**Hand-over note: solvent parts cleaning machine**

The customer makes small machined parts and has to get cutting oil and polishing paste out of blind holes. They want a hand-loaded solvent vapour degreaser with an ultrasonic rinse and a hand spray. We expect to build 20 a year.

**Work**
- Parts up to 250 x 150 x 80 mm, 10 kg a load, six loads an hour.
- There is no hoist. Operators stand on the floor. The worktop may be 1.4 m high at most, and hands may never go above 1.75 m.
- The rinse liquid must be renewed with clean distillate at least once an hour.
- Ultrasonics: 40 kHz, at least 10 W per litre.
- Uncovering the tank must take one hand and less than 50 N.

**Solvent**
- Fluorinated, boils at 55 °C, 1.3 kg/l, 150 kJ/kg to evaporate. Its supplier allows 3.1 W/cm² on heated surfaces.
- Their emission permit asks for a height from the vapour to the tank's top of at least 1.0 times the tank's narrow inside width.
- If the tank leaks, the machine must hold the whole charge.

**Site**
- Floor space is 2.0 x 1.1 m with everything shut, projecting parts included. Filled mass may be 550 kg at most.
- Supply: 400 V three-phase with neutral, 16 A, by an IEC 60309 plug.
- There is no cooling water and no compressed air.
- The works' extraction ends in 60.3 mm tube behind the machine. It may draw only while the tank is uncovered.

The designer's answer:

## What the solvent and the operator ask for

Two things size the machine: the heat that goes round with the solvent, and the height over which a person lifts a basket.

- **Heat.** I allow 3 kW of heating, of which I estimate that 2.6 kW makes vapour. 2.6 kW / 150 kJ/kg / 1.3 kg/l gives 48 litres an hour.
- **Cooling.** 3.0 kW of heat, 0.48 kW of ultrasonics and 0.09 kW from the filter pump make 3.6 kW.
- **Lifting.** Basket and load weigh about 13.5 kg, or 135 N.
- **Frame.** Half of 550 kg is 2,700 N on each long side.

## Choices that shape the layout

| Question | Chosen | Alternative | Why it loses |
|---|---|---|---|
| Place of the two sumps | Side by side, basket centre 240 mm behind the frame's front | One behind the other | The rear basket would hang 240 + 300 + 40 = 580 mm behind the front, too far to lift 13.5 kg |
| Cover | Lid that slides 294 mm to the rear | Hinged lid | Its swing stirs vapour out, and it stands 360 mm up behind the opening |
| Return of distillate | By gravity | Pump | Needs another pump and level control; gravity costs only height |
| Lifting | Tall bail with two rungs | Tall bail alone | Clearing the worktop would put the hands at 1,271 + 920 = 2,191 mm |
| Cooling | Two air-cooled units | One unit for both coils | All 3.6 kW would have to be lifted from the -25 °C that only the freeboard needs |

## A staircase for the solvent

Oil stays in the boil sump, and clean distillate goes through the rinse sump. Each sump is 380 x 300 mm and the weir stands 300 mm over the floor, so the rinse holds 34 litres. At 48 litres an hour it is renewed 1.4 times.

Condensate drips into a trough at 780 mm over the shop floor. It runs through a cooled water separator (overflow at 665), a receiver (outlet at 630) and the rinse inlet (590), and over the weir at 550 into the boil sump. From the overflow on, each step falls 35 or 40 mm.

Three 1 kW heaters have about 1.4 m of 8 mm sheath each. That is 350 cm², or 2.9 W/cm².

## Keeping the vapour in

The condensing coil is 8.5 m of 16 mm tube, with 0.43 m² of surface. The vapour stands at its middle, at 860 mm. The worktop is 411 mm higher, and the tank is 380 mm wide there, which gives a ratio of 1.08. A second, colder coil lies in this freeboard.

The main unit gives 4.2 kW at +5 °C, and the freeboard unit 0.4 kW at -25 °C. A slot behind the opening leads to the extraction. Its damper is shut by a spring unless the machine is on and a magnetic switch feels the open lid. A rotary solenoid holds it open, because a geared actuator would take about 30 s to let it shut. The spring's 0.05 N m turns disc and armature, about 0.00003 kg m², by 90° in 0.04 s. With friction and the solenoid's fading field I allow 0.2 s.

## Lifting 13.5 kg without a hoist

In the rinse sump the bail's top is 50 mm under the worktop. The operator draws it up by 350 mm, takes the next rung at the same place, and goes on. The hands reach 1,216 + 350 = 1,566 mm.

A 10 mm rung carries 135 N in the middle of 300 mm. That is 10.1 N m on 98 mm³, or 103 N/mm². Crossbars rest in saddles under the rim, so that the basket hangs in the vapour or, higher, in the cold freeboard.

The lid weighs 6.4 kg and slides on PTFE. At a friction of 0.15 it takes about 10 N.

## Sound in the rinse

Eight 60 W transducers are screwed on studs and glued under a 2.5 mm floor. 480 W in 34 litres is 14 W per litre. Each stack is bolted up and measured before it is glued.

## Pieces, materials and processes

At 20 a year nothing pays for moulds or dies. Sheet is laser cut and folded, and tube is sawn or bent. This asks for plain folds, room for the press brake's tools, and corners that can be welded.

| Pieces | Material | Process |
|---|---|---|
| Frame: 40 x 40 x 2 rails, 50 x 40 x 2 posts | Stainless 304 | Sawn, drilled, welded |
| Tank and vessels, mostly 2 mm | Stainless 304 | Laser cut, folded, TIG welded, passivated |
| Worktop 1.5 mm, lid 1.2 mm | Stainless 304 | Laser cut, folded, brushed or polished |
| Coils 16 x 1.5 | Stainless 304 | Bent, welded |
| Refrigerant lines, 8 and 16 mm | Copper | Bent or sawn, brazed |
| Threaded bosses | Stainless 304 | Turned, welded |
| Lid guides | PTFE | Cut from sheet, drilled |
| Transducer cones; back masses | Aluminium 7075-T6; stainless 304 | Turned |
| Electrical box and door | Steel DC01 | Laser cut, folded, powder coated |

Bought parts include the condensing units, heaters, pumps, filter, valves, sensors, spray gun, damper, piezo rings and switchgear.

## From bare frame to shut panels

1. Weld the frame with its drip tray, shelves and tabs.
2. Weld the tank, passivate it and test it for leaks. Then glue on the transducers and lagging.
3. Set the spray pump in the frame, then the tank. Fit the filter pump, filter, pipes and the ultrasonic generator.
4. Fit and braze the refrigeration, then evacuate and charge it.
5. Fit the wired electrical box, lay the cables, and hang the door.
6. Lower the worktop, then fit hoses, guides, basket and lid.
7. Test earth bonds, insulation and cut-outs, and close the panels.

## Check against the brief

The model that follows still lacks the gun's cradle asked for below, which holds up its release.

| Target | Verdict |
|---|---|
| Part size; 10 kg | Size met: basket 287 x 167 x 118 mm inside, with 105 mm between its rim and the crossbars. 10 kg to be tested: the rung's 103 N/mm² is about half of 304's yield, but welds and slotted floor aren't worked out |
| Six loads an hour | To be tested; I estimate eight |
| Worktop 1.4 m; hands 1.75 m | Worktop met: 1.27 m. Hands met with the basket, 1.57 m from the rinse sump and 1.61 m from the boil sump, but missed with the spray gun: its grip rises to about 1.95 m before the lance is out of its holster. The gun must lie in a flat, drained cradle on the worktop instead. Its place, its drain into the tank and the hose's way have to be worked out, and a trial must show that the lance goes into the tank aslant with the hands under 1.75 m |
| Rinse renewed hourly | To be tested; 1.4 times by calculation |
| 40 kHz, 10 W per litre | Power met: 14 W per litre; frequency open: by estimate a stack rings near 38 kHz on the floor. Measure one on a trial floor, and shorten the back masses if it is low |
| Lid under 50 N | To be tested: about 10 N, with one hand on the middle handle |
| Heated surface 3.1 W/cm² | Open: 2.9 over the whole sheath, but more than 3.1 if over 28 mm of each leg is unheated, or the mains is over about 240 V. Heaters with more sheath or less power must be chosen before release |
| Freeboard ratio 1.0 | To be tested: 1.08 at the widest place if the vapour stands at the coil's middle. If it stands over 891 mm, the coil must be set lower |
| Charge held after a leak | Met: the tray holds 72 litres, the charge is 61 |
| 2.0 x 1.1 m | Met: 1.81 x 0.91 m over worktop, door key and supply inlet, which leaves 0.19 m for the plug |
| 550 kg filled | To be tested; estimates run from 430 to 480 kg |
| 16 A supply | Met: 11.9 A in the most loaded phase, by an IEC 60309 inlet with neutral |
| No water or compressed air | Met: both condensing units are air-cooled, powered valves and damper electric |
| Extraction 60.3 mm, only when uncovered | Tube met: it stands 33 mm out of the rear panel. Timing to be tested: the damper needs about 0.2 s to shut. If its switch lets go within the lid's first 30 mm, a lid pushed at 1 m/s has another 239 mm to go before it covers the tank, or 0.24 s. Time it against a lid that is pushed shut fast |

Weak spots that stay open:

- **Frame sag.** The feet stand only under the end rails, 1,760 mm apart. If the upper and lower rail share 2,700 N evenly, each sees 84 N/mm² and could sag 7 mm. The welded posts reduce this; work out by how much before release, and add feet under the long rails if it isn't enough. Level the weir with the machine filled.
- **Basket past the lid.** If the basket catches it can fall back into hot solvent, so the lid slides back until the plate under its handle is flush with the rear edge of the opening. With 34 mm less travel the basket's corner would clear that plate by 1 mm, and the crossbars the lid by 2 mm. Test with a full basket whether the 7 mm left at each end of the crossbars is enough; if not, shorten them and lengthen their saddles by as much, so that they can't slip off.
- **Lid seal.** A gap of 1.5 mm stays under the lid's liner. Measure the solvent lost there and ask the customer whether they accept it; otherwise the liner needs a seal.
- **Live parts.** With the isolator off, the supply inlet and its cable, three orange terminals, the orange cable and the isolator's input contacts stay live. Pull the plug before work in the box.

design.py (build123d, millimetres) builds the pieces and their assembly, and ends with product, the parts list, where each made piece names the folder of its shop programs. Its other words: bodies: what moves as one, the first standing still; joins: how the copies of a body hold; joints: a tree, each at 0 in the pose drawn; stops: copies that meet at the end of a range; cables: drawn only; order: each copy with the way it comes from, and how far; show: about six seconds of the product at work; carries: the load of its use; yearly: how many are made in a year; spec: the ratings, loads, sizes and flows of such a product; drives: what moves each axis; tools: tool points with their payload; harnesses: wires and cables with their ends, holds and runs, cut to length; fills: oil, gas, sand, potting or vacuum in a vessel, not drawn. Part 1 of 9:

FILE: design.py
"""Two-sump solvent vapour degreaser with ultrasonic rinse, sliding lid and spray lance."""

import math
from collections import defaultdict, namedtuple
from itertools import pairwise, zip_longest

from build123d import *


LEFT, RIGHT, FRONT, BACK, DOWN, UP = (-1, 0, 0), (1, 0, 0), (0, -1, 0), (0, 1, 0), (0, 0, -1), (0, 0, 1)
BOTH = (-1, 1)
LEAD = 1  # chamfer on what is pushed into a hole

# Threads: major diameter and pitch. G1/4 and G1 1/4 to ISO 228 seal on a PTFE ring under their shoulder.
# The half inch joints are to ISO 7-1: a taper R1/2 in a parallel Rp1/2 seals on the thread, with PTFE tape, at any angle, and its hexagon stays clear of the port.
G14, R12, G114 = (13.16, 1.337), (20.96, 1.814), (41.91, 2.309)
TAPER_IN, TAPER_OUT, PORT_DEPTH, SEAL_T = 13, 3, 16, 1.5
SEAL_RING = (18, 13.2, SEAL_T)  # DIN 7603 A
M3, M4, M5, M6, M8, M12 = (3, 0.5), (4, 0.7), (5, 0.8), (6, 1), (8, 1.25), (12, 1.75)
M10X1, M12X1, M19X1 = (10, 1), (12, 1), (19, 1)
M12X15, M16X15, M20X15, M22X15 = (12, 1.5), (16, 1.5), (20, 1.5), (22, 1.5)
CLINCH_M4, GLAND_PLAY = 5.4, 0.2  # hole for an M4 clinch nut; play of a gland in its hole
GLAND_HOLE = M16X15[0] + GLAND_PLAY
WASHER_T = 1.6  # ISO 7089, M6 and M8

# ---- Frame: x from its left face, y from its front face
WIDTH, DEPTH = 1800, 800
RAIL, POST_W, POST_L, TUBE_WALL = 40, 50, 1170, 2
FOOT_H, FOOT_SPAN = 20, 560
BUSH_HOLE, BUSH_FLANGE, BUSH_FLANGE_T, SPIGOT_PLAY = 20, 30, 3, 0.1
SILL_Z = FOOT_H + RAIL
HEAD_Z = SILL_Z + POST_L
FRAME_TOP = HEAD_Z + RAIL
POST_X = (POST_W / 2, 495, 1275, WIDTH - POST_W / 2)
RAIL_X = (RAIL / 2, WIDTH - RAIL / 2)
RAIL_Y = (RAIL / 2, DEPTH - RAIL / 2)
BAY_X = [(a + b) / 2 for a, b in zip(POST_X, POST_X[1:])]
BAY_W = [b - a - POST_W for a, b in zip(POST_X, POST_X[1:])]
SIDE_W = DEPTH - 2 * RAIL
TOP_CROSS_X, UNIT_CROSS_X, TOP_STUD_SPAN = (200, 1400), 1500, 600
STUD_HOLE, FLOOR_STUD_HOLE, SOCKET_HOLE, RIVET_NUT_HOLE = 8.5, 11, 20, 9
TRAY_L, TRAY_W, TRAY_H, TRAY_T, TRAY_BEND = 1750, 716, 60, 1.5, 4.5  # it holds 72 litres, 118% of all the solvent
TRAY_WELL_AT, TRAY_WELL_D, TRAY_WELL_H = (1175, 130), 104, 25  # a suction hose empties the tray from here
BEARER_L, BEARER_H, BEARER_X = 500, 60, 1515
TRAY_Z = SILL_Z + TRAY_T
LEG, SHELF_Z, SHELF_T, SHELF_EDGE = 30, 600, 2, 25
WELD_VENT, POST_VENT_Z, LEG_VENT_Z = 4, 50, 130
COLD_SHELF, COLD_LEG_SPAN, GROMMET_HOLE = (1510, 517), (450, 436), 16
GENERATOR_SHELF, GENERATOR_LEG_SPAN = (145, 275), (150, 400)

# ---- Worktop, lid and guides
TOP_T, TOP_EDGE, TOP_OVER, TOP_NOSE, TOP_BEND = 1.5, 40, 5, 20, 4.5
TOP_Z = FRAME_TOP + TOP_T
TOP_Y = (DEPTH + TOP_OVER - TOP_NOSE) / 2
TANK_X, TANK_Y, MOUTH_L, MOUTH_W = 755, 240, 800, 240
LID_L, LID_W, LID_H, LID_T, LID_FRONT, LID_TRAVEL = 860, 360, 24, 1.2, 389, 294  # when it is open, its handle's plate is flush with the rear edge of the opening
LID_RUNNER, LID_PLAY, LINER_T, LINER_GAP = 25, 0.5, 1, 1.5
GUIDE_W, GUIDE_TAIL_W, GUIDE_L, GUIDE_T = 56, 32, 684, 5
GUIDE_Y = LID_FRONT + (LID_W - LID_TRAVEL) / 2
GUIDE_SCREW_X = MOUTH_L / 2 + 20
GUIDE_SCREW_Y, GUIDE_HOLE, GUIDE_SINK = (-225, -75, 75, 225), 5.5, 12.2
STOP_HEAD = 8.5
STOP_Y = (LID_W + LID_TRAVEL + STOP_HEAD) / 2
LID_Z = TOP_Z + GUIDE_T + LID_H
HANDLE_L, HANDLE_TOP_L, HANDLE_H, HANDLE_W, HANDLE_CENTRES = 132, 106, 50, 22, 112
HANDLE_TAB_T, HANDLE_OUT = 2, 16
HANDLE_Z = TOP_Z + 12
LID_SWITCH_AT, LID_SWITCH, LID_SWITCH_STUDS, LID_MAGNET = (950, 660), (44, 25, 13), 68, (20, 5)

# ---- Panels
PANEL_T, PANEL_EDGE, PANEL_GAP, PANEL_INSET = 1.2, 20, 1.5, 1
TAB, TAB_T, SCREW_INSET = 24, 5, 11
CORNER_GAP = 0.2  # between the folded edges of a pan
FASCIA_Z = 1034
FASCIA_H = HEAD_Z - FASCIA_Z - 2
PIN_L, PIN_COLLAR, PIN_Y, PIN_INSET = 10, 2, 11, 80
PIN_D, PIN_COLLAR_D, PIN_HOLE = 6, 12, 7
ACCESS_H = FASCIA_Z - 1 - SILL_Z - PIN_COLLAR
ACCESS_Z = SILL_Z + PIN_COLLAR + ACCESS_H / 2
PANEL_LOCK_Z = 989
LOCK_BAR_H, LOCK_BAR_D, LOCK_BAR_T, CAM_T, CAM_PLAY = 30, 18, 3, 3, 0.5
PANEL_GRIP = PANEL_EDGE + LOCK_BAR_T + CAM_PLAY
LOW_PANEL_H, LOW_SCREW_Z = 510, (-160, 160)
TALL_PANEL_H, TALL_SCREW_Z = POST_L - 2 * PANEL_GAP, (-400, 400)
TALL_PANEL_Z = SILL_Z + POST_L / 2
VENT_L, VENT_W, VENT_PITCH = 80, 8, (92, 14)
NAMEPLATE, NAMEPLATE_Z = (230, 70, 1), 1139

# ---- Tank: x and y from its middle, z from the floor
TANK_T, TANK_L, TANK_W = 2, 800, 300
SUMP_L, SUMP_Z, WEIR_Z, RADIATING_T = 380, 250, 550, 2.5
SUMP_X = (TANK_L - SUMP_L) / 2
WEIR_W = TANK_L - 2 * SUMP_L
END_X, SIDE_Y = TANK_L / 2 + TANK_T, TANK_W / 2 + TANK_T
TROUGH_W, TROUGH_Z, TROUGH_FALL, LIP_Z = 40, 780, 0.5, 805  # the fall is in degrees, to the left and to the rear
TROUGH_LAND, TROUGH_EAR = 5, (30, 20)  # the trough floor stands out past the freeboard, and lies on four ears of the tank
FREEBOARD_Z, COLD_LAG_Z, DECK_Z, LUG_W, LUG_DROP = 770, 790, 1130, 60, 50
FREEBOARD_H = DECK_Z - FREEBOARD_Z
UPPER_X, UPPER_Y = END_X + TROUGH_W, SIDE_Y + TROUGH_W
RIM_L, RIM_W, RIM_T, RIM_STUD_Y, RIM_SPACER_D = 870, 320, 5, 142, 20
GASKET_T, GASKET_GAP = 2, 1.6  # free, and squeezed by a fifth
SPONGE_T, SPONGE_GAP = 3, 2  # free, and squeezed by a third
GASKET_SINK, SPONGE_SINK = (GASKET_T - GASKET_GAP) / 2, (SPONGE_T - SPONGE_GAP) / 2
RIM_Z = FRAME_TOP - SPONGE_GAP - RIM_T
THROAT_Z = DECK_Z + TANK_T
SLOT_L, SLOT_H, SLOT_Z = 784, 16, 1231
PLENUM_H, PLENUM_D, PLENUM_Z, WEEP, WEEP_X = 108, 60, 1188, (12, 4), 380
DUCT_D, DUCT_STUB_L, DUCT_L, DUCT_Z = 60.3, 100, 170, 1172
DAMPER_L, DAMPER_SEAT, ACTUATOR_X, ACTUATOR, HANGER_W, HANGER_T = 140, 50, 42, (60, 90, 70), 100, 3
TANK_LEG_X, SOLE_T, SOLE_SPAN = 310, 5, 70
TANK_LEG_Y, TANK_LEG_L = SIDE_Y + LEG / 2, 690
CLEANOUT, CLEANOUT_BORE, CLEANOUT_D, CLEANOUT_CIRCLE = (-135, 335), 100, 156, 130
CLEANOUT_NECK, CLEANOUT_RING_T, CLEANOUT_COVER_T, CLEANOUT_SEAL = 20, 6, 5, (123.5, 108)
CLEANOUT_NECK_D = CLEANOUT_BORE + 2 * TUBE_WALL
CLEANOUT_HOLES = [tuple(place.position)[:2] for place in PolarLocations(CLEANOUT_CIRCLE / 2, 6)]

# ---- Lagging of closed-cell foam
COLD_LAG, FRONT_LAG, SUMP_LAG, PIPE_LAG, BARE_END, LAG_PLAY = 19, 6, 10, 9, 12, 3

# ---- Coils
COIL_D, COIL_WALL, COIL_BEND, COIL_PITCH, COIL_TURNS, COIL_OFF = 16, 1.5, 40, 24, 4, 20
VAPOUR_Z, FREEBOARD_COIL_Z = 860, 1020
COIL_X, COIL_Y = UPPER_X - TANK_T - COIL_OFF, UPPER_Y - TANK_T - COIL_OFF
COIL_RISE = (COIL_TURNS - 1) * COIL_PITCH
TAIL_Y, BACK_LAG_X = 250, COIL_X - COIL_D / 2 - 2
COMB_T, COMB_SPINE, COMB_PLAY, COMB_X, COMB_Y = 3, 10, 0.4, 250, 40
RINSE_COIL_Y, RINSE_COIL_Z, RINSE_COIL_L, RINSE_TAIL_X = 134, (330, 430), 350, 440

# ---- Bosses: face height and holes, then y and z on the tank's end walls
BOSS_H, BOSS_EDGE, DRAIN_BOSS_H, DRAIN_STUB = 20, 0.5, 24, 3
HEATER_SEAL, HEATER_RECESS = (49, 42), (49.2, 1.5)
HEATER_BOSS_D, HALF_BOSS_D, QUARTER_BOSS_D = 56, 32, 22
HEATER_SPIGOT, HALF_SPIGOT, QUARTER_SPIGOT = 50, 27, 18
HEATER_AT, HEATER_L, HEATER_HEAD_D, HEATER_CAP_Z, HEATER_CAP_T = [(y, 290) for y in (-85, 0, 85)], 360, 66, 68, 6
SHEATH_D, SHEATH_AT = 8, (11, 8)  # the four legs of a heater, across and up from its axis
BOIL_LEVEL_AT, BOIL_PROBE_AT = (122, 360), [(-42, 335), (-125, 335)]
LIMIT_D, LIMIT_CRANK, LIMIT_REACH = 3, 10, 160  # from the inside of the wall
RINSE_LEVEL_AT, RINSE_PROBE_AT = (112, 490), (-115, 380)
SUCTION_AT, FILTERED_AT = (-32, 275), (-115, 500)
VAPOUR_PROBE_AT, VAPOUR_SWITCH_AT, SENSOR_HEAD = (-80, 940), (-132, 750), 30

# ---- Tubes, fittings and valves
PIPE_D, PIPE_WALL, RISER_D, LIQUID_D, THIN_WALL = 16, 1.5, 10, 8, 1
VALVE_L, VALVE_STEM, STRAINER_L = 55, 24, 65
FITTING_SEAT, ELBOW_H, ELBOW_SEAT, SOCKET_DEPTH = 18, 22, 24, 14
SLEEVE_STOP, SLEEVE_DEPTH, SOLDER_ELBOW, EXPANSION_L, EXPANSION_HEAD = 2, 10, 15, 50, (44, 35)
TEE_L, TEE_BRANCH, TEE_SEAT, SOLENOID_L, SOLENOID_PLUG = 30, 10, 10, 60, (0, 45, 66)
PHIAL_D, PHIAL_L, PHIAL_AT, STRAP_T = 12, 40, 34, 0.5
SUCTION_TEE_SEAT, LIQUID_TEE_SEAT, NIPPLE_L, RISER_BEND = 15, 10, 40, 10 * RISER_D
CLIP_REACH, CLIP_EYE, BAND_W, BAND_T = 72, 13, 12, 0.8  # from the pipe's axis to the root of its tab, and to the clip's screw
DRAIN_Y, DRAIN_Z, DRAIN_RAIL_T, SUMP_DRAIN_Y = -90, 135, 3, 110
BOIL_DRAIN_X, WATER_DRAIN_X, SEPARATOR_DRAIN_X, RINSE_DRAIN_X, RECEIVER_DRAIN_X = DRAIN_X = range(-200, 121, 80)

# ---- Water separator and distillate receiver, in the tank's coordinates
VESSEL_L, VESSEL_W, VESSEL_H, VESSEL_Y = 200, 120, 260, 300
VESSEL_RIM, VESSEL_FLANGE_T, VESSEL_LID_T, KNOB_SPAN = 20, 6, 3, (130, 142)
SEPARATOR_X, SEPARATOR_Z, RECEIVER_X, RECEIVER_Z = -120, 520, 160, 440
BAFFLE_X, BAFFLE_GAP, BRACKET_H, BRACKET_T = -80, 30, 100, 3
TROUGH_OUTLET = (-COIL_X, COIL_Y)
VENT_X, VENT_Z, VENT_DROP, VENT_SPAN = (SEPARATOR_X + RECEIVER_X) / 2, (925, 955), 20, 60
CONDENSATE_Z, SKIM_Z, OVERFLOW_Z, RETURN_Z, RINSE_INLET_Z, TRAP_Z = 640, 674, 665, 630, 590, 500  # the condensate enters under the water layer, which is skimmed down to 20
COOLER_X, COOLER_Z, COOLER_SPAN, COOLER_TURNS, COOLER_TAIL = -146, 570, (106, 90), 3, 30
VESSEL_DRAIN_Y, SPRAY_OUTLET, RECEIVER_LEVEL_AT = 280, (200, 325), (330, 475)
BOIL_GAUGE_AT, SEPARATOR_GAUGE_AT, GAUGE_CENTRES, GAUGE_T, GLASS_D = (-362, 405), (-150, 600), 127, 24, 14
RETURN_X = RECEIVER_X + VESSEL_L / 2 + BOSS_H + VALVE_L + ELBOW_H

# ---- Transducers, 40 kHz and 60 W each: a stack rings near 42.5 kHz when free, and near 38 kHz on the floor
TRANSDUCER_GRID = (90, 130, 4, 2)
CONE_D, CONE_H, STACK_D, STACK_BORE, PIEZO_T, ELECTRODE_T, BACK_MASS_H = 48, 17, 38, 15, 5, 0.5, 14
STACK_H = 2 * (PIEZO_T + ELECTRODE_T)
CONE_RIM, CONE_NECK, BACK_MASS_BORE, BACK_MASS_RIM, BACK_MASS_TOP = 4, 6, 10.5, 5, 20
STACK_STUD_L, STACK_BOLT_L = 6, 35
SLEEVE = (STACK_BORE - 0.1, 10.2, STACK_H - 0.2)
TAG_HOLE, TAG_SPLAY = STACK_D / 2 + 7, 35
SKIRT_L, SKIRT_W, SKIRT_H, SKIRT_T, COVER_EDGE, COVER_PLAY = 340, 194, 65, 1.5, 16, 0.1
COVER_SCREWS, COVER_SCREW_Z, HF_GLAND_AT = 260, 7.5, (-90, 32)

# ---- Work rests and basket
ROD_D, REST_L, REST_W, REST_SPAN, REST_PITCH, REST_RODS = 6, 330, 216, 240, 36, 5
BOIL_REST_H, RINSE_REST_H, REST_BAR_D, REST_BAR_SPAN = 80, 40, 10, 260
REST_BAR_AT = [(SUMP_X + side * REST_BAR_SPAN / 2, SUMP_Z + RINSE_REST_H - REST_BAR_D / 2) for side in BOTH]
BASKET_L, BASKET_W, BASKET_H, BASKET_T = 290, 170, 120, 1.5
BAIL_D, BAIL_H, BAIL_FOOT, BAIL_BEND = 10, 920, 30, 30
RUNG_Z, RUNG_L, CROSSBAR_X, CROSSBAR_L = (240, 570), BASKET_L + 2 * BAIL_D, 120, 226  # the heights are over the basket's floor
CROSSBAR_Z = [z - BAIL_D for z in RUNG_Z]
SADDLE_W, SADDLE_H, SADDLE_L, SADDLE_Z = 30, 16, 22, 1173
SADDLE_X = [side * (SUMP_X + SADDLE_W) + k * CROSSBAR_X for side in BOTH for k in BOTH]  # a basket goes straight past them, and hooks in one saddle's width aside
BASKET_Z = SUMP_Z + RINSE_REST_H + ROD_D

# ---- Pumps and filter: the middles of their inlet faces and of the head
PUMP_Z, PUMP_AXIS_H, PUMP_FOOT_T, PUMP_FOOT_AT, PUMP_HOLES = 180, 60, 4, 165, (124, 56)
PUMP_OUTLET, PUMP_BOX, PUMP_BOX_AT, PUMP_BOX_TOP = (35, 62), 56, 195, 72
FILTER_PUMP = (1475, TANK_Y + SUCTION_AT[0], PUMP_Z)
SPRAY_PUMP = (TANK_X + SPRAY_OUTLET[0], 660, PUMP_Z)
BYPASS_AT, BYPASS_Y, ORIFICE = (SPRAY_OUTLET[0] + PUMP_OUTLET[0], 660), 725, 1.2  # 0.5 l/min cool the spray pump while the gun is shut
FILTER = (1365, TANK_Y + FILTERED_AT[0], FILTERED_AT[1])
FILTER_HEAD_L, FILTER_HEAD_H, FILTER_SCREWS, FILTER_TAP, FILTER_BRACKET_T, THICK_WASHER_T = 100, 50, 50, 13, 3, 3
BRACKET_SCREW_Z, SETTING_HOLE = (505, 460), 11  # the filter finds its place on its pipe, 2.5 each way, before its screws are tightened
BOWL_BORE, BOWL_WALL, BOWL_RIM, BOWL_Z, BOWL_THREAD, BOWL_THREAD_L = 84, 2, 4, -34, (100, 2), 12
CARTRIDGE_D, CARTRIDGE_BORE, CARTRIDGE_L, CARTRIDGE_Z, FILTER_SEAL, FILTER_SEAL_Z = 64, 27, 250, -56, (79, 3), -41

# ---- Condensing units: base length and width, condenser height, fan and compressor diameters
MAIN_UNIT, COLD_UNIT = (450, 396, 400, 300, 190), (420, 300, 260, 200, 150)
PAD_H, UNIT_BASE_T, CONDENSER_T, FAN_AT, SHROUD_LIP = 12, 3, 70, 95, 15
UNIT_HOLE, UNIT_BOX, MOUNT_BUSH_D, MOUNT_BUSH_T, MOUNT_STUD_L = 12, (60, 52), 22, 6, 35
GUARD_WIRE, GUARD_PITCH, GUARD_EYE, GUARD_H, FAN_MOTOR_D = 2, 10, 14, 5, 80
UNIT_HOLE_INSET, SERVICE_AT, SUCTION_PORT_Z, LIQUID_PORT_Z = (140, 25), (25, 70), 100, 55
HOT_GAS_STUB, MAIN_GAS_STUB, AIR_DUCT_L, AIR_DUCT_INSET, AIR_SEAL = (-43, -30, 128), (-18, -58, 156), 56, 15, 10
MAIN_UNIT_AT = (*COLD_SHELF, TRAY_Z + BEARER_H + PAD_H)
COLD_UNIT_AT = (COLD_SHELF[0] + (MAIN_UNIT[0] - COLD_UNIT[0]) / 2, COLD_SHELF[1], SHELF_Z + PAD_H)
CONDENSER_FACES = [(x + size[0] / 2, y, z + UNIT_BASE_T + size[2] / 2) for (x, y, z), size in ((MAIN_UNIT_AT, MAIN_UNIT), (COLD_UNIT_AT, COLD_UNIT))]
INTAKE_AT = [(y - DEPTH / 2, z - TALL_PANEL_Z) for _, y, z in CONDENSER_FACES]

# ---- Ultrasonic generator, 500 W at 40 kHz: x, y and z from the middle of its floor
CASE_W, CASE_L, CASE_H, CASE_T, CASE_LIP, HOOD_T = 160, 340, 120, 1.5, 24, 1.2
CASE_FOOT, CASE_FOOT_T, CASE_FOOT_Y, GENERATOR_HOLES = (140, 50), 3, 171, (100, 364)
HOOD_SCREW_AT, CASE_SOCKET_AT, CASE_EARTH_AT = [(120 * side, 12) for side in BOTH], (45, 54), (64, -148)
C14_BODY, C14_CUTOUT, C14_FLANGE_T, C14_TABS = (27, 19.5, 17), (31.2, 19.7), 3, {"L": (-7, -4), "N": (7, -4), "PE": (0, 4)}
HF_SOCKET_L = 14
CASE_FAN_AT, CASE_FAN_W, CASE_FAN_T, CASE_FAN_SCREWS = (-32, 50), 80, 25, 71.5
GRILLE_SLOT, GRILLE_PITCH, GRILLE_SLOTS = (58, 5), 8, 9
SINK_AT, SINK_L, SINK_BASE, SINK_SCREWS, SINK_THREAD_L = (-34, -5), 140, 10, 100, 10
FINS, FIN_T, FIN_H, FIN_PITCH = 8, 3, 24, 11
TRANSISTOR_AT, TRANSISTOR_T, LEG_PITCH, WAFER_T = [(0, 40), (30, 40)], 5, 5.45, 1  # y from the middle of the heat sink and of the board
THERMAL_SWITCH_AT, THERMAL_SWITCH_H, RECTIFIER_AT, RECTIFIER_T = (15, 62), 14, (-42, 51), 11
LINE_FILTER_AT, LINE_FILTER, LINE_FILTER_STUDS, SPADE_PITCH, SPADE_L, SPADE_Z = (24, -115), (40, 35, 29), 54, 18, 9, 20
BOARD_AT, BOARD_W, BOARD_L, BOARD_T, BOARD_STAND, TRANSISTOR_X = (21, SINK_AT[1]), 104, 140, 1.6, 12, -47
BOARD_Z, BOARD_EDGE_Y, STANDOFF_D, FUSE_AT, TRIMMER_AT = BOARD_STAND - CASE_T, BOARD_L / 2 - 6, 4.2, (-5, -42), (14, 6)
BOARD_HOLES = [(i * (BOARD_W / 2 - 6), j * BOARD_EDGE_Y) for i in BOTH for j in BOTH]
# The first pole of each terminal on the board: rectified mains, output, thermal switch
BOARD_TERMINALS, POLE_PITCH = {"J1": (FUSE_AT[0], -BOARD_EDGE_Y), "J2": (2.5, BOARD_EDGE_Y), "J3": (-29.5, -BOARD_EDGE_Y)}, 7.5
CORE_L, CORE_H, CORE_T, CORE_LEG, CORE_WINDOW, CHOKE_GAP = 55, 27.5, 21, 17.2, (37.5, 18.5), 2  # ferrite E 55/28/21
FORMER, FORMER_T, CHEEK, WINDING_T, BARRIER_T = (23.6, 19.8), 1.2, 8.5, 3.6, 0.8
MARGIN = 3.2  # tape at both ends of both windings: 7.2 of creepage from mains to output, IEC 61558
SLEEVED_D, LEAD_OUT_PITCH = 2.8, 6  # a winding's two leads, in their sleeving
SONIC_HZ, PRIMARY_TURNS, SECONDARY_TURNS, CHOKE_TURNS, PRIMARY_VOLTS, PRIMARY_AMPS = 40000, 18, 31, 31, 104, 4.6
STACK_VOLTS, STACK_AMPS = PRIMARY_VOLTS * SECONDARY_TURNS / PRIMARY_TURNS, PRIMARY_AMPS * PRIMARY_TURNS / SECONDARY_TURNS
WINDING_H = 2 * (CORE_WINDOW[1] - FORMER_T)
TRANSFORMER_AT, CHOKE_AT, CORE_STRAP_T, CORE_STUDS = (-52, 118), (-2, 118), 1, 76
STRIP_AT, STRIP_W, STRIP_PITCH, STRIP_SCREWS, STRIP_WIRE_Z = (50, 110), 22, 10, 40, 6

# ---- Electrical box and its door: x and y of the devices from the door's middle
DOOR_W, DOOR_H, DOOR_EDGE, DOOR_T, DOOR_Y, DOOR_Z = 456, 654, 18, 1.5, -24, 900
DOOR_X = BAY_X[2]
COLUMN = [-141 + 74 * k for k in range(5)]
ROW = [63 - 75 * k for k in range(4)]
WHITE_LAMP_AT, ISOLATOR_AT, INSTRUMENT_Y = (COLUMN[0], 240), (COLUMN[4], 234), 136
START_AT, STOP_AT, RESET_AT = (COLUMN[0], ROW[0]), (COLUMN[0], ROW[1]), (COLUMN[4], ROW[2])
RED_LAMP_AT, BUZZER_AT, MODE_AT = (COLUMN[3], ROW[1]), (COLUMN[3], ROW[2]), (COLUMN[4], ROW[1])
AMBER_AT = [(COLUMN[c], ROW[r]) for c, r in ((3, 0), (1, 1), (2, 1), (0, 2), (1, 2), (2, 2), (1, 3), (2, 3))]
SELECTOR_AT = [(COLUMN[1], ROW[0]), (COLUMN[2], ROW[0]), (COLUMN[4], ROW[0]), MODE_AT]
BUTTON_AT = [START_AT, STOP_AT, RESET_AT]
SWITCH_AT = BUTTON_AT + SELECTOR_AT
SIGNAL_AT = [WHITE_LAMP_AT, RED_LAMP_AT, *AMBER_AT, BUZZER_AT]
LEGEND_AT = [p for p in SWITCH_AT + SIGNAL_AT if p not in (MODE_AT, BUZZER_AT)]
INSTRUMENT_AT = [(x, INSTRUMENT_Y) for x in COLUMN[1:]]
LABEL_AT = [*((x, y + 26) for x, y in INSTRUMENT_AT), (ISOLATOR_AT[0], ISOLATOR_AT[1] + 43)]
LEGEND_T, BUTTON_STROKE, PADLOCK_EYE = 1.5, 4, 28
KEY_DROP, KEY_OUT, KEY_SWING, KEY_TILT, CORD_D, KNOT_DROPS = 140, 33, -2.5, 26.5, 2, (42, 118)
DEVICE_HOLE, INSTRUMENT_CUTOUT = 22.5, (71, 29)  # IEC 60947-5-1 hole; panel instrument cut-out
LAMP_L, CONTACT_L, ISOLATOR_L, INSTRUMENT_L, WELL_DEPTH = 42, 44, 62, 59, 4
LAMP_WELLS, CONTACT_WELLS = [(5 * i, 0) for i in BOTH], [(8 * i, -13 * j) for j in BOTH for i in BOTH]  # terminals from 1 up
ISOLATOR_WELLS, INSTRUMENT_WELLS = [(15 * i, -23 * j) for i in (-1, 0, 1) for j in BOTH], [(x, 0) for x in range(-25, 26, 10)]
HINGE_Y, HINGE_H, HINGE_SCREWS = 257, 40, 20
HINGE_AXIS = (-DOOR_W / 2 - 5, -17)
HINGE_SCREW_X, DOOR_LOCK_X = -DOOR_W / 2 + 15, DOOR_W / 2 - 16
BOX_W, BOX_H, BOX_D, BOX_T, BOX_RIM, DOOR_GASKET_T = 444, 642, 215, 1.5, 25, 4
BOX_RIM_Y = DOOR_Y + DOOR_T + DOOR_GASKET_T
BOX_BACK_Y = BOX_RIM_Y + BOX_T + BOX_D
BOX_SPACER, BOX_SCREW_Y = (BAY_W[2] - BOX_W) / 2, RAIL / 2
DOOR_GRIP = DOOR_T + DOOR_GASKET_T + BOX_T
CAM_SLOT_Y = [k * HINGE_Y - 7 for k in BOTH]
LOCK_CUP_W, LOCK_CUP_L, LOCK_CUP_D = 29.5, 41, 12
LOCK_CUP_AT = [((BOX_W - LOCK_CUP_W) / 2 - BOX_T, y) for y in CAM_SLOT_Y]
PLATE_W, PLATE_H, PLATE_T, PLATE_STAND, PLATE_HOLES = 380, 580, 4, 12, (350, 550)
PLATE_Y = BOX_BACK_Y - PLATE_STAND - PLATE_T

# ---- Switchgear: x and y from the middle of the mounting plate, z over it
DIN_L, TERMINAL_RAIL_L, DIN_H, DIN_SCREWS = 330, 350, 7.5, 300
WIREWAY_W, WIREWAY_H, FINGER_PITCH, WIREWAY_Y = 25, 80, 10, [255 - 140 * k for k in range(4)]
DIN_Y = [*((a + b) / 2 for a, b in zip(WIREWAY_Y, WIREWAY_Y[1:])), WIREWAY_Y[-1] - 55]
UPRIGHT_X, UPRIGHT_Y, UPRIGHT_L = (DIN_L + WIREWAY_W) / 2, DIN_Y[1], WIREWAY_Y[0] - WIREWAY_Y[-1] + WIREWAY_W
ENTRY_D, ENTRY_DEPTH = 4, 5
# Width, height, depth, and the number of terminals along the top; as many lie along the bottom
HOUSING = {
    "Three pole breaker": (54, 85, 68, 3), "Two pole breaker": (36, 85, 68, 2), "Control breaker": (18, 85, 68, 1),
    "Contactor": (45, 77, 86, 6), "Pump contactor": (18, 85, 68, 3), "Safety relay": (22.5, 90, 95, 4),
    "Control transformer": (124, 90, 92, 3), "Logic module": (144, 90, 58, 18), "Overheat cutout": (35, 90, 60, 3),
    **dict.fromkeys(("Terminal", "Supply terminal", "Neutral terminal", "Earth terminal"), (6.2, 48, 42, 1)),
    **dict.fromkeys(("Signal terminal", "Screen terminal"), (4.2, 48, 42, 1)), "End stop": (9.5, 44, 28, 0),
}
# Each kind of cable, its diameter, the colours of its cores, and the gland that closes on it; the sheaths stand oil and solvent
Cable = namedtuple("Cable", "kind d cores gland")
EARTH = "green-yellow"
THREE_CORES, TWO_CORES = {"PE": EARTH, "N": "blue", "L": "brown"}, {"a": "brown", "b": "white"}
FIVE_CORES = {"L1": "brown", "L2": "black", "L3": "grey", "N": "blue", "PE": EARTH}
LOAD_CABLE, PAIR = Cable("3G1.5 PUR cable", 7.1, THREE_CORES, "Cable gland"), Cable("2x0.75 PUR cable", 5.6, TWO_CORES, "Signal gland")
UNIT_CABLE, SUPPLY_CABLE = Cable("5G1.5 PUR cable", 8.8, FIVE_CORES, "Unit gland"), Cable("5G2.5 PUR cable", 10.6, FIVE_CORES, "Power gland")
PROBE_CABLE, BOND = Cable("2x0.5 screened PUR cable", PAIR.d, {**TWO_CORES, "S": "grey"}, "Signal gland"), Cable("4 mm2", 4.2, {"PE": EARTH}, "Earth gland")
HF_CABLE = Cable("2x1.5 screened PUR cable", LOAD_CABLE.d, PROBE_CABLE.cores, LOAD_CABLE.gland)
# The cables that leave the box, in the order of their terminals and glands
FIELD = {
    **dict.fromkeys(("heater1", "heater2", "heater3", "generator"), LOAD_CABLE),
    "limit_probe": PROBE_CABLE, "boil_probe": PROBE_CABLE, "boil_level": PAIR, "vapour_probe": PROBE_CABLE, "rinse_probe": PROBE_CABLE,
    **dict.fromkeys(("rinse_level", "vapour_switch", "receiver_level", "rinse_valve"), PAIR),
    "tank": BOND, "spray_pump": LOAD_CABLE, "cold_unit": LOAD_CABLE, "main_unit": UNIT_CABLE, **dict.fromkeys(("defrost", "damper", "lid_switch"), PAIR),
    "supply": SUPPLY_CABLE, "filter_pump": LOAD_CABLE, "frame": BOND,
}
CORE_TERMINALS = {"N": "Neutral terminal", "PE": "Earth terminal", "a": "Signal terminal", "b": "Signal terminal", "S": "Screen terminal"}
RAIL_ROWS = [{f"left stop {k}": "End stop", **row, f"right stop {k}": "End stop"} for k, row in enumerate([
    {"Q8": "Control breaker", **dict.fromkeys(("Q1", "Q2"), "Three pole breaker"), **{f"Q{k}": "Two pole breaker" for k in range(3, 8)}},
    {**dict.fromkeys(("door:a", "door:b"), "Signal terminal"), "door stop": "End stop", "safety": "Safety relay", **{f"K{k}": "Pump contactor" if k in (4, 5) else "Contactor" for k in range(7)}},
    {"cutout": "Overheat cutout", "logic": "Logic module", "T1": "Control transformer"},
    {f"{name}:{core}": CORE_TERMINALS.get(core, "Supply terminal" if name == "supply" else "Terminal") for name, cable in {**FIELD, "box": BOND}.items() for core in cable.cores},
])]

# ---- What the cables pass, end in and are tied to
SIDE_GLAND_AT = [(164 - 34 * k, z) for z in (636, 602) for k in range(4)]
FLOOR_GLAND_AT = {name: (1465 + 16 * k, 160 - 40 * (k % 2)) for k, name in enumerate(list(FIELD)[len(SIDE_GLAND_AT):])}
GLAND_THREAD, GLAND_GRIP = 8, 14
GLAND_SIZES = {12: (15, 22), 16: (19, 25), 20: (24, 28)}  # by its thread: across flats, and length
GLAND_THREADS = {"Earth gland": 12, "Cable gland": 16, "Signal gland": 16, "Unit gland": 20, "Power gland": 20}
NOSE_L, NOSE_WALL, TERMINAL_REACH, CORE_PITCH, UNIT_LID_T = 20, 4, 44, 8, 2  # a unit's own gland, and the terminals behind it
M12_SOCKET_L, M12_SOCKET_DEPTH = 12, 9
TRAY_EDGE, TIE_SLOT, TIE_SLOT_SPAN = 14, (2.5, 6), 12
# Each tray's length and width, and where its lanes and their ties lie from its middle
Tray = namedtuple("Tray", "length width lanes ties")
LONG_TRAY, LONG_TRAY_AT = Tray(850, 110, (-38, -5, 32), (-410, *range(-335, 391, 145))), (745, TANK_Y - SIDE_Y - LEG, 620)
SHORT_TRAY = Tray(COLD_LEG_SPAN[0] + LEG, 80, (-19, 19), range(-200, 201, 40))  # one lies under the box, and one stands at the boil end
SHORT_TRAY_AT = (COLD_SHELF[0], COLD_SHELF[1] - (COLD_LEG_SPAN[1] + LEG + SHORT_TRAY.width) / 2, 490)
END_TRAY_AT = (GENERATOR_SHELF[0] + (GENERATOR_LEG_SPAN[0] + LEG) / 2, GENERATOR_SHELF[1], 505)
STAY_L, STAY_W, STAY_T, STAY_TIES = 260, 30, 3, (50, 145, 240)
DOOR_BRACKET_L, WALL_BRACKET_L, LOOM_BRACKET_T = 95, 58, 2
WALL_FOOT_H, WALL_FOOT_HOLES = 38, (14, 30)
BRIDGE_L, BRIDGE_W, BRIDGE_H, BRIDGE_T = 28, 6, 3, 1
TRUNK_X, TRUNK_TIE_Y, BRANCH_TIE_X = -118, (100, -50), (-35, 118)  # the loom behind the door
BRANCH_Y = (178, (ROW[0] + ROW[1]) / 2, (ROW[2] + ROW[3]) / 2)
LOOM_DOOR_AT, LOOM_WALL_AT = (-183, 125), (75, 678)  # the brackets at both ends of its loop: on the door, and by y and z on the box's wall
WALL_STUD_AT = [(LOOM_WALL_AT[0], LOOM_WALL_AT[1] + z) for z in WALL_FOOT_HOLES]
MAINS_DOOR_X, MAINS_DOOR_Y, MAINS_ROOF_X, MAINS_ROOF_Y = (80, -50), 275, (1500, 1640), 134  # the isolator's two cables
REAR_RISER_X, REAR_RUN_Z, HF_RUN_Z, PUMP_RUN_Z = 1625, 1185, 215, 241
LUG_T, LUG_BARREL, LUG_SEAT, LUG_L, LOCK_WASHER_T = 0.8, 6, 12, 19, 0.7
INLET_AT, INLET_D, INLET_BODY_L, INLET_HOOD_Z, INLET_SCREWS, INLET_FLANGE_T = (1685, 794, 550), 56, 40, -10, 60, 5
INLET_FLANGE, INLET_PLATE_H = 75, 84
# Seen from outside the pins run counter-clockwise, with the earth at 6 h
INLET_PINS = {core: tuple(place.position)[:2] for core, place in zip(("PE", "L1", "L2", "L3", "N"), PolarLocations(26.5 / 2, 5, -90))}

# ---- Spray gun and hose
GUN = (1288, 235, 1540)
LANCE_D, LANCE_L, GRIP_LEAN, GRIP_ROOT, GRIP_L, INLET_L = 10, 590, 16, (9, 30), 93, 118
TRIGGER_PIVOT, TRIGGER_PULL = (6, 96), 5
HOSE_SOCKET, HOSE_SOCKET_H, HOSE_SOCKET_DROP, HOSE_END_H, HOSE_D = (1229, 265), 18, 14, 66, 9
COLLAR_D, HOLSTER_COLLAR_H, HOLSTER_STUB, HOLSTER_MOUTH = 22, 8, 6, 2
HOLSTER_CAP_D, HOLSTER_CAP_T, HOLSTER_SPOUT = 20, 4, 20
HOLSTER_Z = GUN[2] - LANCE_L
HOLSTER_L = FRAME_TOP - HOLSTER_STUB - HOLSTER_Z
HOLSTER_DRAIN_AT, HOLSTER_DRAIN_L, HOSE_CUFF, EAR_CLIP_W = (GUN[1] - TANK_Y, 885), 50, 15, 7
HOLSTER_BEND, CONVOLUTIONS, CONVOLUTION_D, CONVOLUTION_W = 40, 15, 12, 2
HOSE_LOOP = [(1232, 267, 1406), (1243, 259, 1474), (1256, 218, 1530), (1243, 169, 1553), (1189, 136, 1569), (1134, 132, 1559), (1084, 142, 1518), (1062, 145, 1444), (1078, 146, 1368),
             (1152, 155, 1316), (1282, 190, 1279), (1405, 207, 1304), (1501, 220, 1394), (1546, 235, 1577), (1510, 240, 1738), (1465, 240, 1796), (1415, 238, 1815), (1375, 238, 1803)]


# ---- Features that many pieces share

def at(point, z=UP, x=None):
    """A place whose z points along z. On upright faces its y points up."""
    return Location(Plane(point, x_dir=x or (RIGHT if z in (UP, DOWN) else Vector(UP).cross(Vector(z))), z_dir=z))


def corners(length, width):
    return [(i * length / 2, j * width / 2) for j in BOTH for i in BOTH]


def rod(d, z0, z1, places=((0, 0),), plane=Plane.XY, mode=Mode.ADD):
    """Round bosses from z0 to z1 over the plane."""
    with BuildSketch(plane.offset(z0), mode=Mode.PRIVATE) as section:
        with Locations(*places):
            Circle(d / 2)
    extrude(section.sketch, z1 - z0, mode=mode)


def bore(d, z0, z1, places=((0, 0),), plane=Plane.XY):
    rod(d, z0, z1, places, plane, Mode.SUBTRACT)


def block(length, width, z0, z1, places=((0, 0),), radius=0, plane=Plane.XY, mode=Mode.ADD):
    """Rectangular pads from z0 to z1 over the plane."""
    with BuildSketch(plane.offset(z0), mode=Mode.PRIVATE) as section:
        with Locations(*places):
            RectangleRounded(length, width, radius) if radius else Rectangle(length, width)
    extrude(section.sketch, z1 - z0, mode=mode)


def pocket(length, width, z0, z1, places=((0, 0),), radius=0, plane=Plane.XY):
    block(length, width, z0, z1, places, radius, plane, Mode.SUBTRACT)


def hexagon(flats, z0, z1, plane=Plane.XY, mode=Mode.ADD):
    with BuildSketch(plane.offset(z0), mode=Mode.PRIVATE) as section:
        RegularPolygon(flats / 2, 6, major_radius=False)
    extrude(section.sketch, z1 - z0, mode=mode)


def prism(points, z0, z1, radius=0, plane=Plane.XY, mode=Mode.ADD):
    """An outline with rounded corners, from z0 to z1 over the plane."""
    with BuildSketch(plane.offset(z0), mode=Mode.PRIVATE) as section:
        Polygon(*points, align=None)
        if radius:
            fillet(section.vertices(), radius)
    extrude(section.sketch, z1 - z0, dir=plane.z_dir, mode=mode)


def turned(*profile, mode=Mode.ADD):
    """A body of revolution about z, from (radius, z) points."""
    with BuildSketch(Plane.XZ, mode=Mode.PRIVATE) as section:
        Polygon(*profile, align=None)
    revolve(section.sketch, Axis.Z, mode=mode)


def box_tube(width, height, z0, z1, plane=Plane.XY):
    block(width, height, z0, z1, radius=1.5 * TUBE_WALL, plane=plane)
    pocket(width - 2 * TUBE_WALL, height - 2 * TUBE_WALL, z0, z1, radius=TUBE_WALL / 2, plane=plane)


def bent(points, d, wall=0, radius=None, bare=None):
    """Tube or rod bent through the corner points, at two diameters' radius unless given. It stops short of its ends by the two lengths of bare."""
    with BuildLine(mode=Mode.PRIVATE) as line:
        FilletPolyline(*points, radius=radius or 2 * d)
    path, first = line.wire(), Plane(points[0], z_dir=Vector(points[1]) - Vector(points[0]))
    if bare:
        path = path.trim(bare[0] / path.length, 1 - bare[1] / path.length)
        first = Plane(path @ 0, z_dir=path % 0)
    with BuildSketch(first, mode=Mode.PRIVATE) as section:
        Circle(d / 2)
        if wall:
            Circle(d / 2 - wall, mode=Mode.SUBTRACT)
    sweep(section.sketch, path)


def folded(points, t, z0, z1, plane=Plane.XY):
    """Sheet folded square along the middle line through points, from z0 to z1 over the plane. The inside radius is t."""
    middle = [Vector(p) for p in points]
    across = [Vector(UP).cross(b - a).normalized() for a, b in zip(middle, middle[1:])]
    mitres = [across[0], *(m + n for m, n in zip(across, across[1:])), across[-1]]
    turns = [m.cross(n).Z for m, n in zip(across, across[1:])]
    with BuildSketch(plane.offset(z0), mode=Mode.PRIVATE) as section:
        with BuildLine():
            faces = [[p + m * side * t / 2 for p, m in zip(middle, mitres)] for side in BOTH]
            for side, face in zip(BOTH, faces):
                FilletPolyline(*face, radius=[t if side * turn > 0 else 2 * t for turn in turns])
            for end in (0, -1):
                Line(faces[0][end], faces[1][end])
        make_face()
    extrude(section.sketch, z1 - z0, dir=plane.z_dir)


def channel(width, depth, t, z0, z1, plane=Plane.XY):
    """A folded U: the outside of its web lies on y = 0, and its legs point to -y."""
    x = (width - t) / 2
    folded([(-x, -depth), (-x, -t / 2), (x, -t / 2), (x, -depth)], t, z0, z1, plane)


def flange(way, reach, depth, t, z0, z1, lip=0):
    """An edge folded down from a face on z = 0. Its outside lies at reach along way; lip turns in again."""
    points = [(reach - 3 * t, -t / 2), (reach - t / 2, -t / 2)]
    points += [(reach - t / 2, t / 2 - depth), (reach - lip, t / 2 - depth)] if lip else [(reach - t / 2, -depth)]
    folded(points, t, z0, z1, Plane((0, 0, 0), x_dir=way, z_dir=Vector(way).cross(Vector(UP))))


def pan(length, width, depth, t, radius=None):
    """A face on z = 0 with four edges folded down, at an inside radius of t unless given. They meet corner to corner, with a relief at the root."""
    outer = (radius or t) + t
    block(length - 2 * outer, width - 2 * outer, -t, 0)
    for way, reach, span in ((LEFT, length, width), (RIGHT, length, width), (FRONT, width, length), (BACK, width, length)):
        side = Plane(at((0, 0, 0), way)).offset(reach / 2 - outer)
        with BuildSketch(side, mode=Mode.PRIVATE) as root:
            Rectangle(span - 2 * outer, t, align=(Align.CENTER, Align.MAX))
        revolve(root.sketch, Axis(side.from_local_coords((0, -outer)), side.x_dir), 90)
        block(span - 2 * t - 2 * CORNER_GAP, depth - outer, outer - t, outer, [(0, -(depth + outer) / 2)], plane=side)


def m12_socket(mouth, plane=Plane.XY):
    """IEC 61076-2-101, A-coded: a threaded shell round the pins."""
    rod(M12X1[0], mouth - M12_SOCKET_L, mouth, plane=plane)
    bore(8.3, mouth - M12_SOCKET_DEPTH, mouth, plane=plane)


def gland_nose(entry, cable):
    """A unit's own gland, closed on its cable. z of entry points out of the unit."""
    hexagon(cable.d + 10, 0, 5, Plane(entry))
    rod(cable.d + 9, 5, NOSE_L, plane=Plane(entry))
    bore(cable.d, -NOSE_WALL, NOSE_L, plane=Plane(entry))


def core_places(cable):
    return {core: ((k - (len(cable.cores) - 1) / 2) * CORE_PITCH, 0) for k, core in enumerate(cable.cores)}

def terminal_room(entry, cable, width, floor, lid):
    """The inside of a terminal box, open toward y of entry: the gland in one wall, and a screw terminal for each core in the opposite one."""
    pocket(width, floor + lid, -TERMINAL_REACH, -NOSE_WALL, [(0, (lid - floor) / 2)], plane=Plane(entry))
    bore(ENTRY_D, -TERMINAL_REACH - ENTRY_DEPTH, -TERMINAL_REACH, core_places(cable).values(), Plane(entry))
    gland_nose(entry, cable)


def terminal_lid(length, width):
    with BuildPart() as lid:
        block(length, width, 0, UNIT_LID_T, radius=4)
        rod(5, UNIT_LID_T, UNIT_LID_T + 1.5, corners(length - 7, width - 7))  # its captive screws
    return lid.part


# ---- Frame

def mitred_rail(length):
    """Square tube along x, mitred at both ends; its long side faces -y."""
    box_tube(RAIL, RAIL, -length / 2, length / 2, Plane.YZ)
    prism([(-length / 2, -RAIL / 2), (length / 2, -RAIL / 2), (length / 2 - RAIL, RAIL / 2), (RAIL - length / 2, RAIL / 2)], -RAIL, RAIL, mode=Mode.INTERSECT)


PIN_X = [BAY_X[k] + side * (BAY_W[k] / 2 - PIN_INSET) for k in (0, 1) for side in BOTH]


def make_front_sill():
    with BuildPart() as sill:
        mitred_rail(WIDTH)
        bore(PIN_HOLE, 0, RAIL, [(x - WIDTH / 2, PIN_Y - RAIL / 2) for x in PIN_X])  # for the panels' pins
    return sill.part


def make_long_rail():
    with BuildPart() as rail:
        mitred_rail(WIDTH)
    return rail.part


def make_base_end_rail():
    with BuildPart() as rail:
        mitred_rail(DEPTH)
        bore(BUSH_HOLE, -RAIL, RAIL, [(side * FOOT_SPAN / 2, 0) for side in BOTH])
    return rail.part


def stud_holes():
    """A stud passes the upper wall, and a socket reaches its nut through the lower one"""
    places = [(side * TOP_STUD_SPAN / 2, 0) for side in BOTH]
    bore(STUD_HOLE, 0, RAIL, places)
    bore(SOCKET_HOLE, -RAIL, 0, places)


def make_top_end_rail():
    with BuildPart() as rail:
        mitred_rail(DEPTH)
        stud_holes()
    return rail.part


def make_cross_rail():
    with BuildPart() as rail:
        box_tube(RAIL, RAIL, -SIDE_W / 2, SIDE_W / 2, Plane.YZ)
        stud_holes()
    return rail.part


def post():
    box_tube(POST_W, RAIL, 0, POST_L)
    bore(WELD_VENT, -RAIL, 0, [(0, POST_VENT_Z)], Plane.XZ)


def make_post():
    with BuildPart() as tube:
        post()
    return tube.part


def box_post(side):
    post()
    bore(RIVET_NUT_HOLE, 0, side * POST_W, [(0, DOOR_Z - SILL_Z + k * HINGE_Y) for k in BOTH], Plane.YZ)  # for M6 rivet nuts


def make_hinge_post():
    with BuildPart() as tube:
        box_post(1)
        bore(RIVET_NUT_HOLE, -RAIL, 0, [(0, z - SILL_Z) for z in BRACKET_SCREW_Z], Plane.XZ)  # for the filter's bracket
    return tube.part


def make_lock_post():
    with BuildPart() as tube:
        box_post(-1)
    return tube.part


def make_foot_bush():
    with BuildPart() as bush:
        rod(BUSH_HOLE - SPIGOT_PLAY, 0, RAIL)
        chamfer(bush.edges().sort_by(Axis.Z)[-1], LEAD)
        rod(BUSH_FLANGE, -BUSH_FLANGE_T, 0)
        bore(M12[0], -BUSH_FLANGE_T, RAIL)
    return bush.part


def make_levelling_foot():
    with BuildPart() as foot:
        turned((0, 0), (20, 0), (20, 3), (9, 6), (6, 6), (6, 56), (0, 56))
        hexagon(17, 6, 10)
    return foot.part


def make_panel_tab():
    with BuildPart() as tab:
        block(TAB, TAB, -TAB_T, 0, [(SCREW_INSET - TAB / 2, 0)])
        bore(M5[0], -TAB_T, 0)
    return tab.part


def make_clip_tab():
    root, nose = CLIP_REACH - CLIP_EYE, 7
    with BuildPart() as tab:
        block(root + nose, 20, -TAB_T, 0, [((nose - root) / 2, 0)])
        bore(M5[0], -TAB_T, 0)
    return tab.part


def lock_bar(bay):
    """An angle, whose upper leg lies inside the fascia"""
    t, top = LOCK_BAR_T, (LOCK_BAR_H - LOCK_BAR_T) / 2
    with BuildPart() as bar:
        folded([(-LOCK_BAR_H / 2, -t / 2), (top, -t / 2), (top, LOCK_BAR_D - t)], t, -BAY_W[bay] / 2, BAY_W[bay] / 2, Plane.YZ)
    return bar.part


def make_left_lock_bar():
    return lock_bar(0)


def make_middle_lock_bar():
    return lock_bar(1)


def make_drip_tray():
    with BuildPart() as tray:
        pan(TRAY_L, TRAY_W, TRAY_H, TRAY_T, TRAY_BEND)  # the welds that shut its corners are left out
        bore(TRAY_WELL_D - 2 * TUBE_WALL, -TRAY_T, 0, [(TRAY_WELL_AT[0] - WIDTH / 2, DEPTH / 2 - TRAY_WELL_AT[1])])
    return tray.part


def make_tray_well():
    return straight_pipe(TRAY_WELL_H, TRAY_WELL_D, TUBE_WALL)


def make_well_floor():
    with BuildPart() as disc:
        rod(TRAY_WELL_D + 6, -TANK_T, 0)
    return disc.part


def make_unit_bearer():
    """Two of them bridge three rails of the base, and hold the main condensing unit over the tray's brim."""
    with BuildPart() as bearer:
        box_tube(RAIL, BEARER_H, -BEARER_L / 2, BEARER_L / 2, Plane.YZ)
    return bearer.part


def make_shelf_leg():
    with BuildPart() as leg:
        box_tube(LEG, LEG, 0, SHELF_Z - SHELF_T - TRAY_Z)
        bore(WELD_VENT, 0, LEG, [(0, LEG_VENT_Z)], Plane.XZ)
    return leg.part


def shelf(span):
    pan(span[0] + LEG + 5 * SHELF_T, span[1] + LEG + 5 * SHELF_T, SHELF_EDGE, SHELF_T)


def make_cold_shelf():
    with BuildPart() as sheet:
        shelf(COLD_LEG_SPAN)
        bore(GROMMET_HOLE, -SHELF_T, 0, [(REGULATOR[0] - COLD_SHELF[0], REGULATOR[1] - COLD_SHELF[1])])
    return sheet.part


def make_generator_shelf():
    with BuildPart() as sheet:
        shelf(GENERATOR_LEG_SPAN)
    return sheet.part


def make_pump_stool():
    with BuildPart() as stool:
        channel(PUMP_HOLES[1] + 44, PUMP_Z - PUMP_AXIS_H - TRAY_Z, SHELF_T, -75, 75, Plane.XZ)
        bore(8.7, -SHELF_T, 0, corners(*PUMP_HOLES[::-1]))  # for M6 clinch nuts
    return stool.part


def make_filter_bracket():
    t, post_face = FILTER_BRACKET_T, RAIL - FILTER[1]
    with BuildPart() as bracket:
        folded([(20, t / 2), (post_face + t / 2, t / 2), (post_face + t / 2, -82)], t, -110, 45, Plane.YZ)
        bore(SETTING_HOLE, 0, t, [(side * FILTER_SCREWS / 2, 0) for side in BOTH])
        bore(SETTING_HOLE, -post_face - t, -post_face, [(POST_X[2] - FILTER[0], z - FILTER[2] - FILTER_HEAD_H / 2) for z in BRACKET_SCREW_Z], Plane.XZ)
    return bracket.part


# ---- Worktop and lid

TOP_STUD_AT = [(x, DEPTH / 2 + side * TOP_STUD_SPAN / 2) for x in RAIL_X for side in BOTH] + [(x, (DEPTH + TOP_STUD_SPAN) / 2) for x in TOP_CROSS_X]
TOP_STUD_AT += [(LID_SWITCH_AT[0] + side * LID_SWITCH_STUDS / 2, LID_SWITCH_AT[1]) for side in BOTH]
GUIDE_SCREW_AT = [(TANK_X + side * GUIDE_SCREW_X, GUIDE_Y + y) for y in GUIDE_SCREW_Y for side in BOTH]
STOP_SCREW_AT = [(TANK_X + x, GUIDE_Y + y) for x, y in corners(2 * GUIDE_SCREW_X, 2 * STOP_Y)]
GUIDE_NUT_AT = [(x, y) for x, y in GUIDE_SCREW_AT + STOP_SCREW_AT if y > TANK_Y + RIM_W / 2]
RIM_SCREW_AT = [p for p in GUIDE_SCREW_AT + STOP_SCREW_AT if p not in GUIDE_NUT_AT]
RIM_STUD_AT = [(TANK_X + k * GUIDE_SCREW_X / 2, TANK_Y + side * RIM_STUD_Y) for side in BOTH for k in (-1, 0, 1)]


def make_worktop():
    frame = Plane((-WIDTH / 2, -TOP_Y, 0))
    with BuildPart() as top:
        pan(WIDTH + 2 * TOP_OVER, DEPTH + TOP_OVER + TOP_NOSE, TOP_EDGE, TOP_T, TOP_BEND)  # the welds that shut its corners are left out
        pocket(MOUTH_L, MOUTH_W, -TOP_T, 0, [(TANK_X, TANK_Y)], 2, frame)
        bore(GUIDE_HOLE, -TOP_T, 0, RIM_SCREW_AT, frame)
        bore(6.4, -TOP_T, 0, GUIDE_NUT_AT, frame)  # for M5 clinch nuts
        bore(QUARTER_SPIGOT, -TOP_T, 0, [HOSE_SOCKET], frame)
        bore(PIPE_D + SPIGOT_PLAY, -TOP_T, 0, [GUN[:2]], frame)
    return top.part


def make_right_lid_guide():
    """It is wide beside the opening, and runs on as a narrow tail under the open lid."""
    edge, end, step = MOUTH_L / 2 - GUIDE_SCREW_X, GUIDE_L / 2, TANK_Y + RIM_W / 2 - GUIDE_Y
    with BuildPart() as guide:
        prism([(edge, -end), (edge + GUIDE_W, -end), (edge + GUIDE_W, step), (edge + GUIDE_TAIL_W, step), (edge + GUIDE_TAIL_W, end), (edge, end)], -GUIDE_T, 0, 4)
        with Locations(*[(0, y) for y in GUIDE_SCREW_Y]):
            CounterSinkHole(GUIDE_HOLE / 2, GUIDE_SINK / 2, counter_sink_angle=90)  # the heads lie 0.5 under the running face
        bore(GUIDE_HOLE, -GUIDE_T, 0, [(0, side * STOP_Y) for side in BOTH])
    return guide.part


def make_left_lid_guide():
    right = make_right_lid_guide()
    with BuildPart() as guide:
        mirror(right, about=Plane.YZ)
    return guide.part


def make_lid_shell():
    """The welds that shut its corners are left out"""
    t = LID_T
    with BuildPart() as lid:
        block(LID_L - 4 * t, LID_W - 4 * t, -t, 0)
        for way in (LEFT, RIGHT):
            flange(way, LID_L / 2, LID_H, t, 2 * t - LID_W / 2, LID_W / 2 - 2 * t, LID_RUNNER)
        for way in (FRONT, BACK):
            flange(way, LID_W / 2, LID_H - LID_PLAY, t, 2 * t - LID_L / 2, LID_L / 2 - 2 * t)
    return lid.part


def make_lid_liner():
    """It runs between the guides, and closes the opening."""
    with BuildPart() as liner:
        pan(MOUTH_L - 2 * LID_PLAY, LID_W - 2 * LID_T, LID_H, LINER_T)
    return liner.part


def make_lid_magnet():
    with BuildPart() as magnet:
        rod(LID_MAGNET[0], 0, LID_MAGNET[1])
    return magnet.part
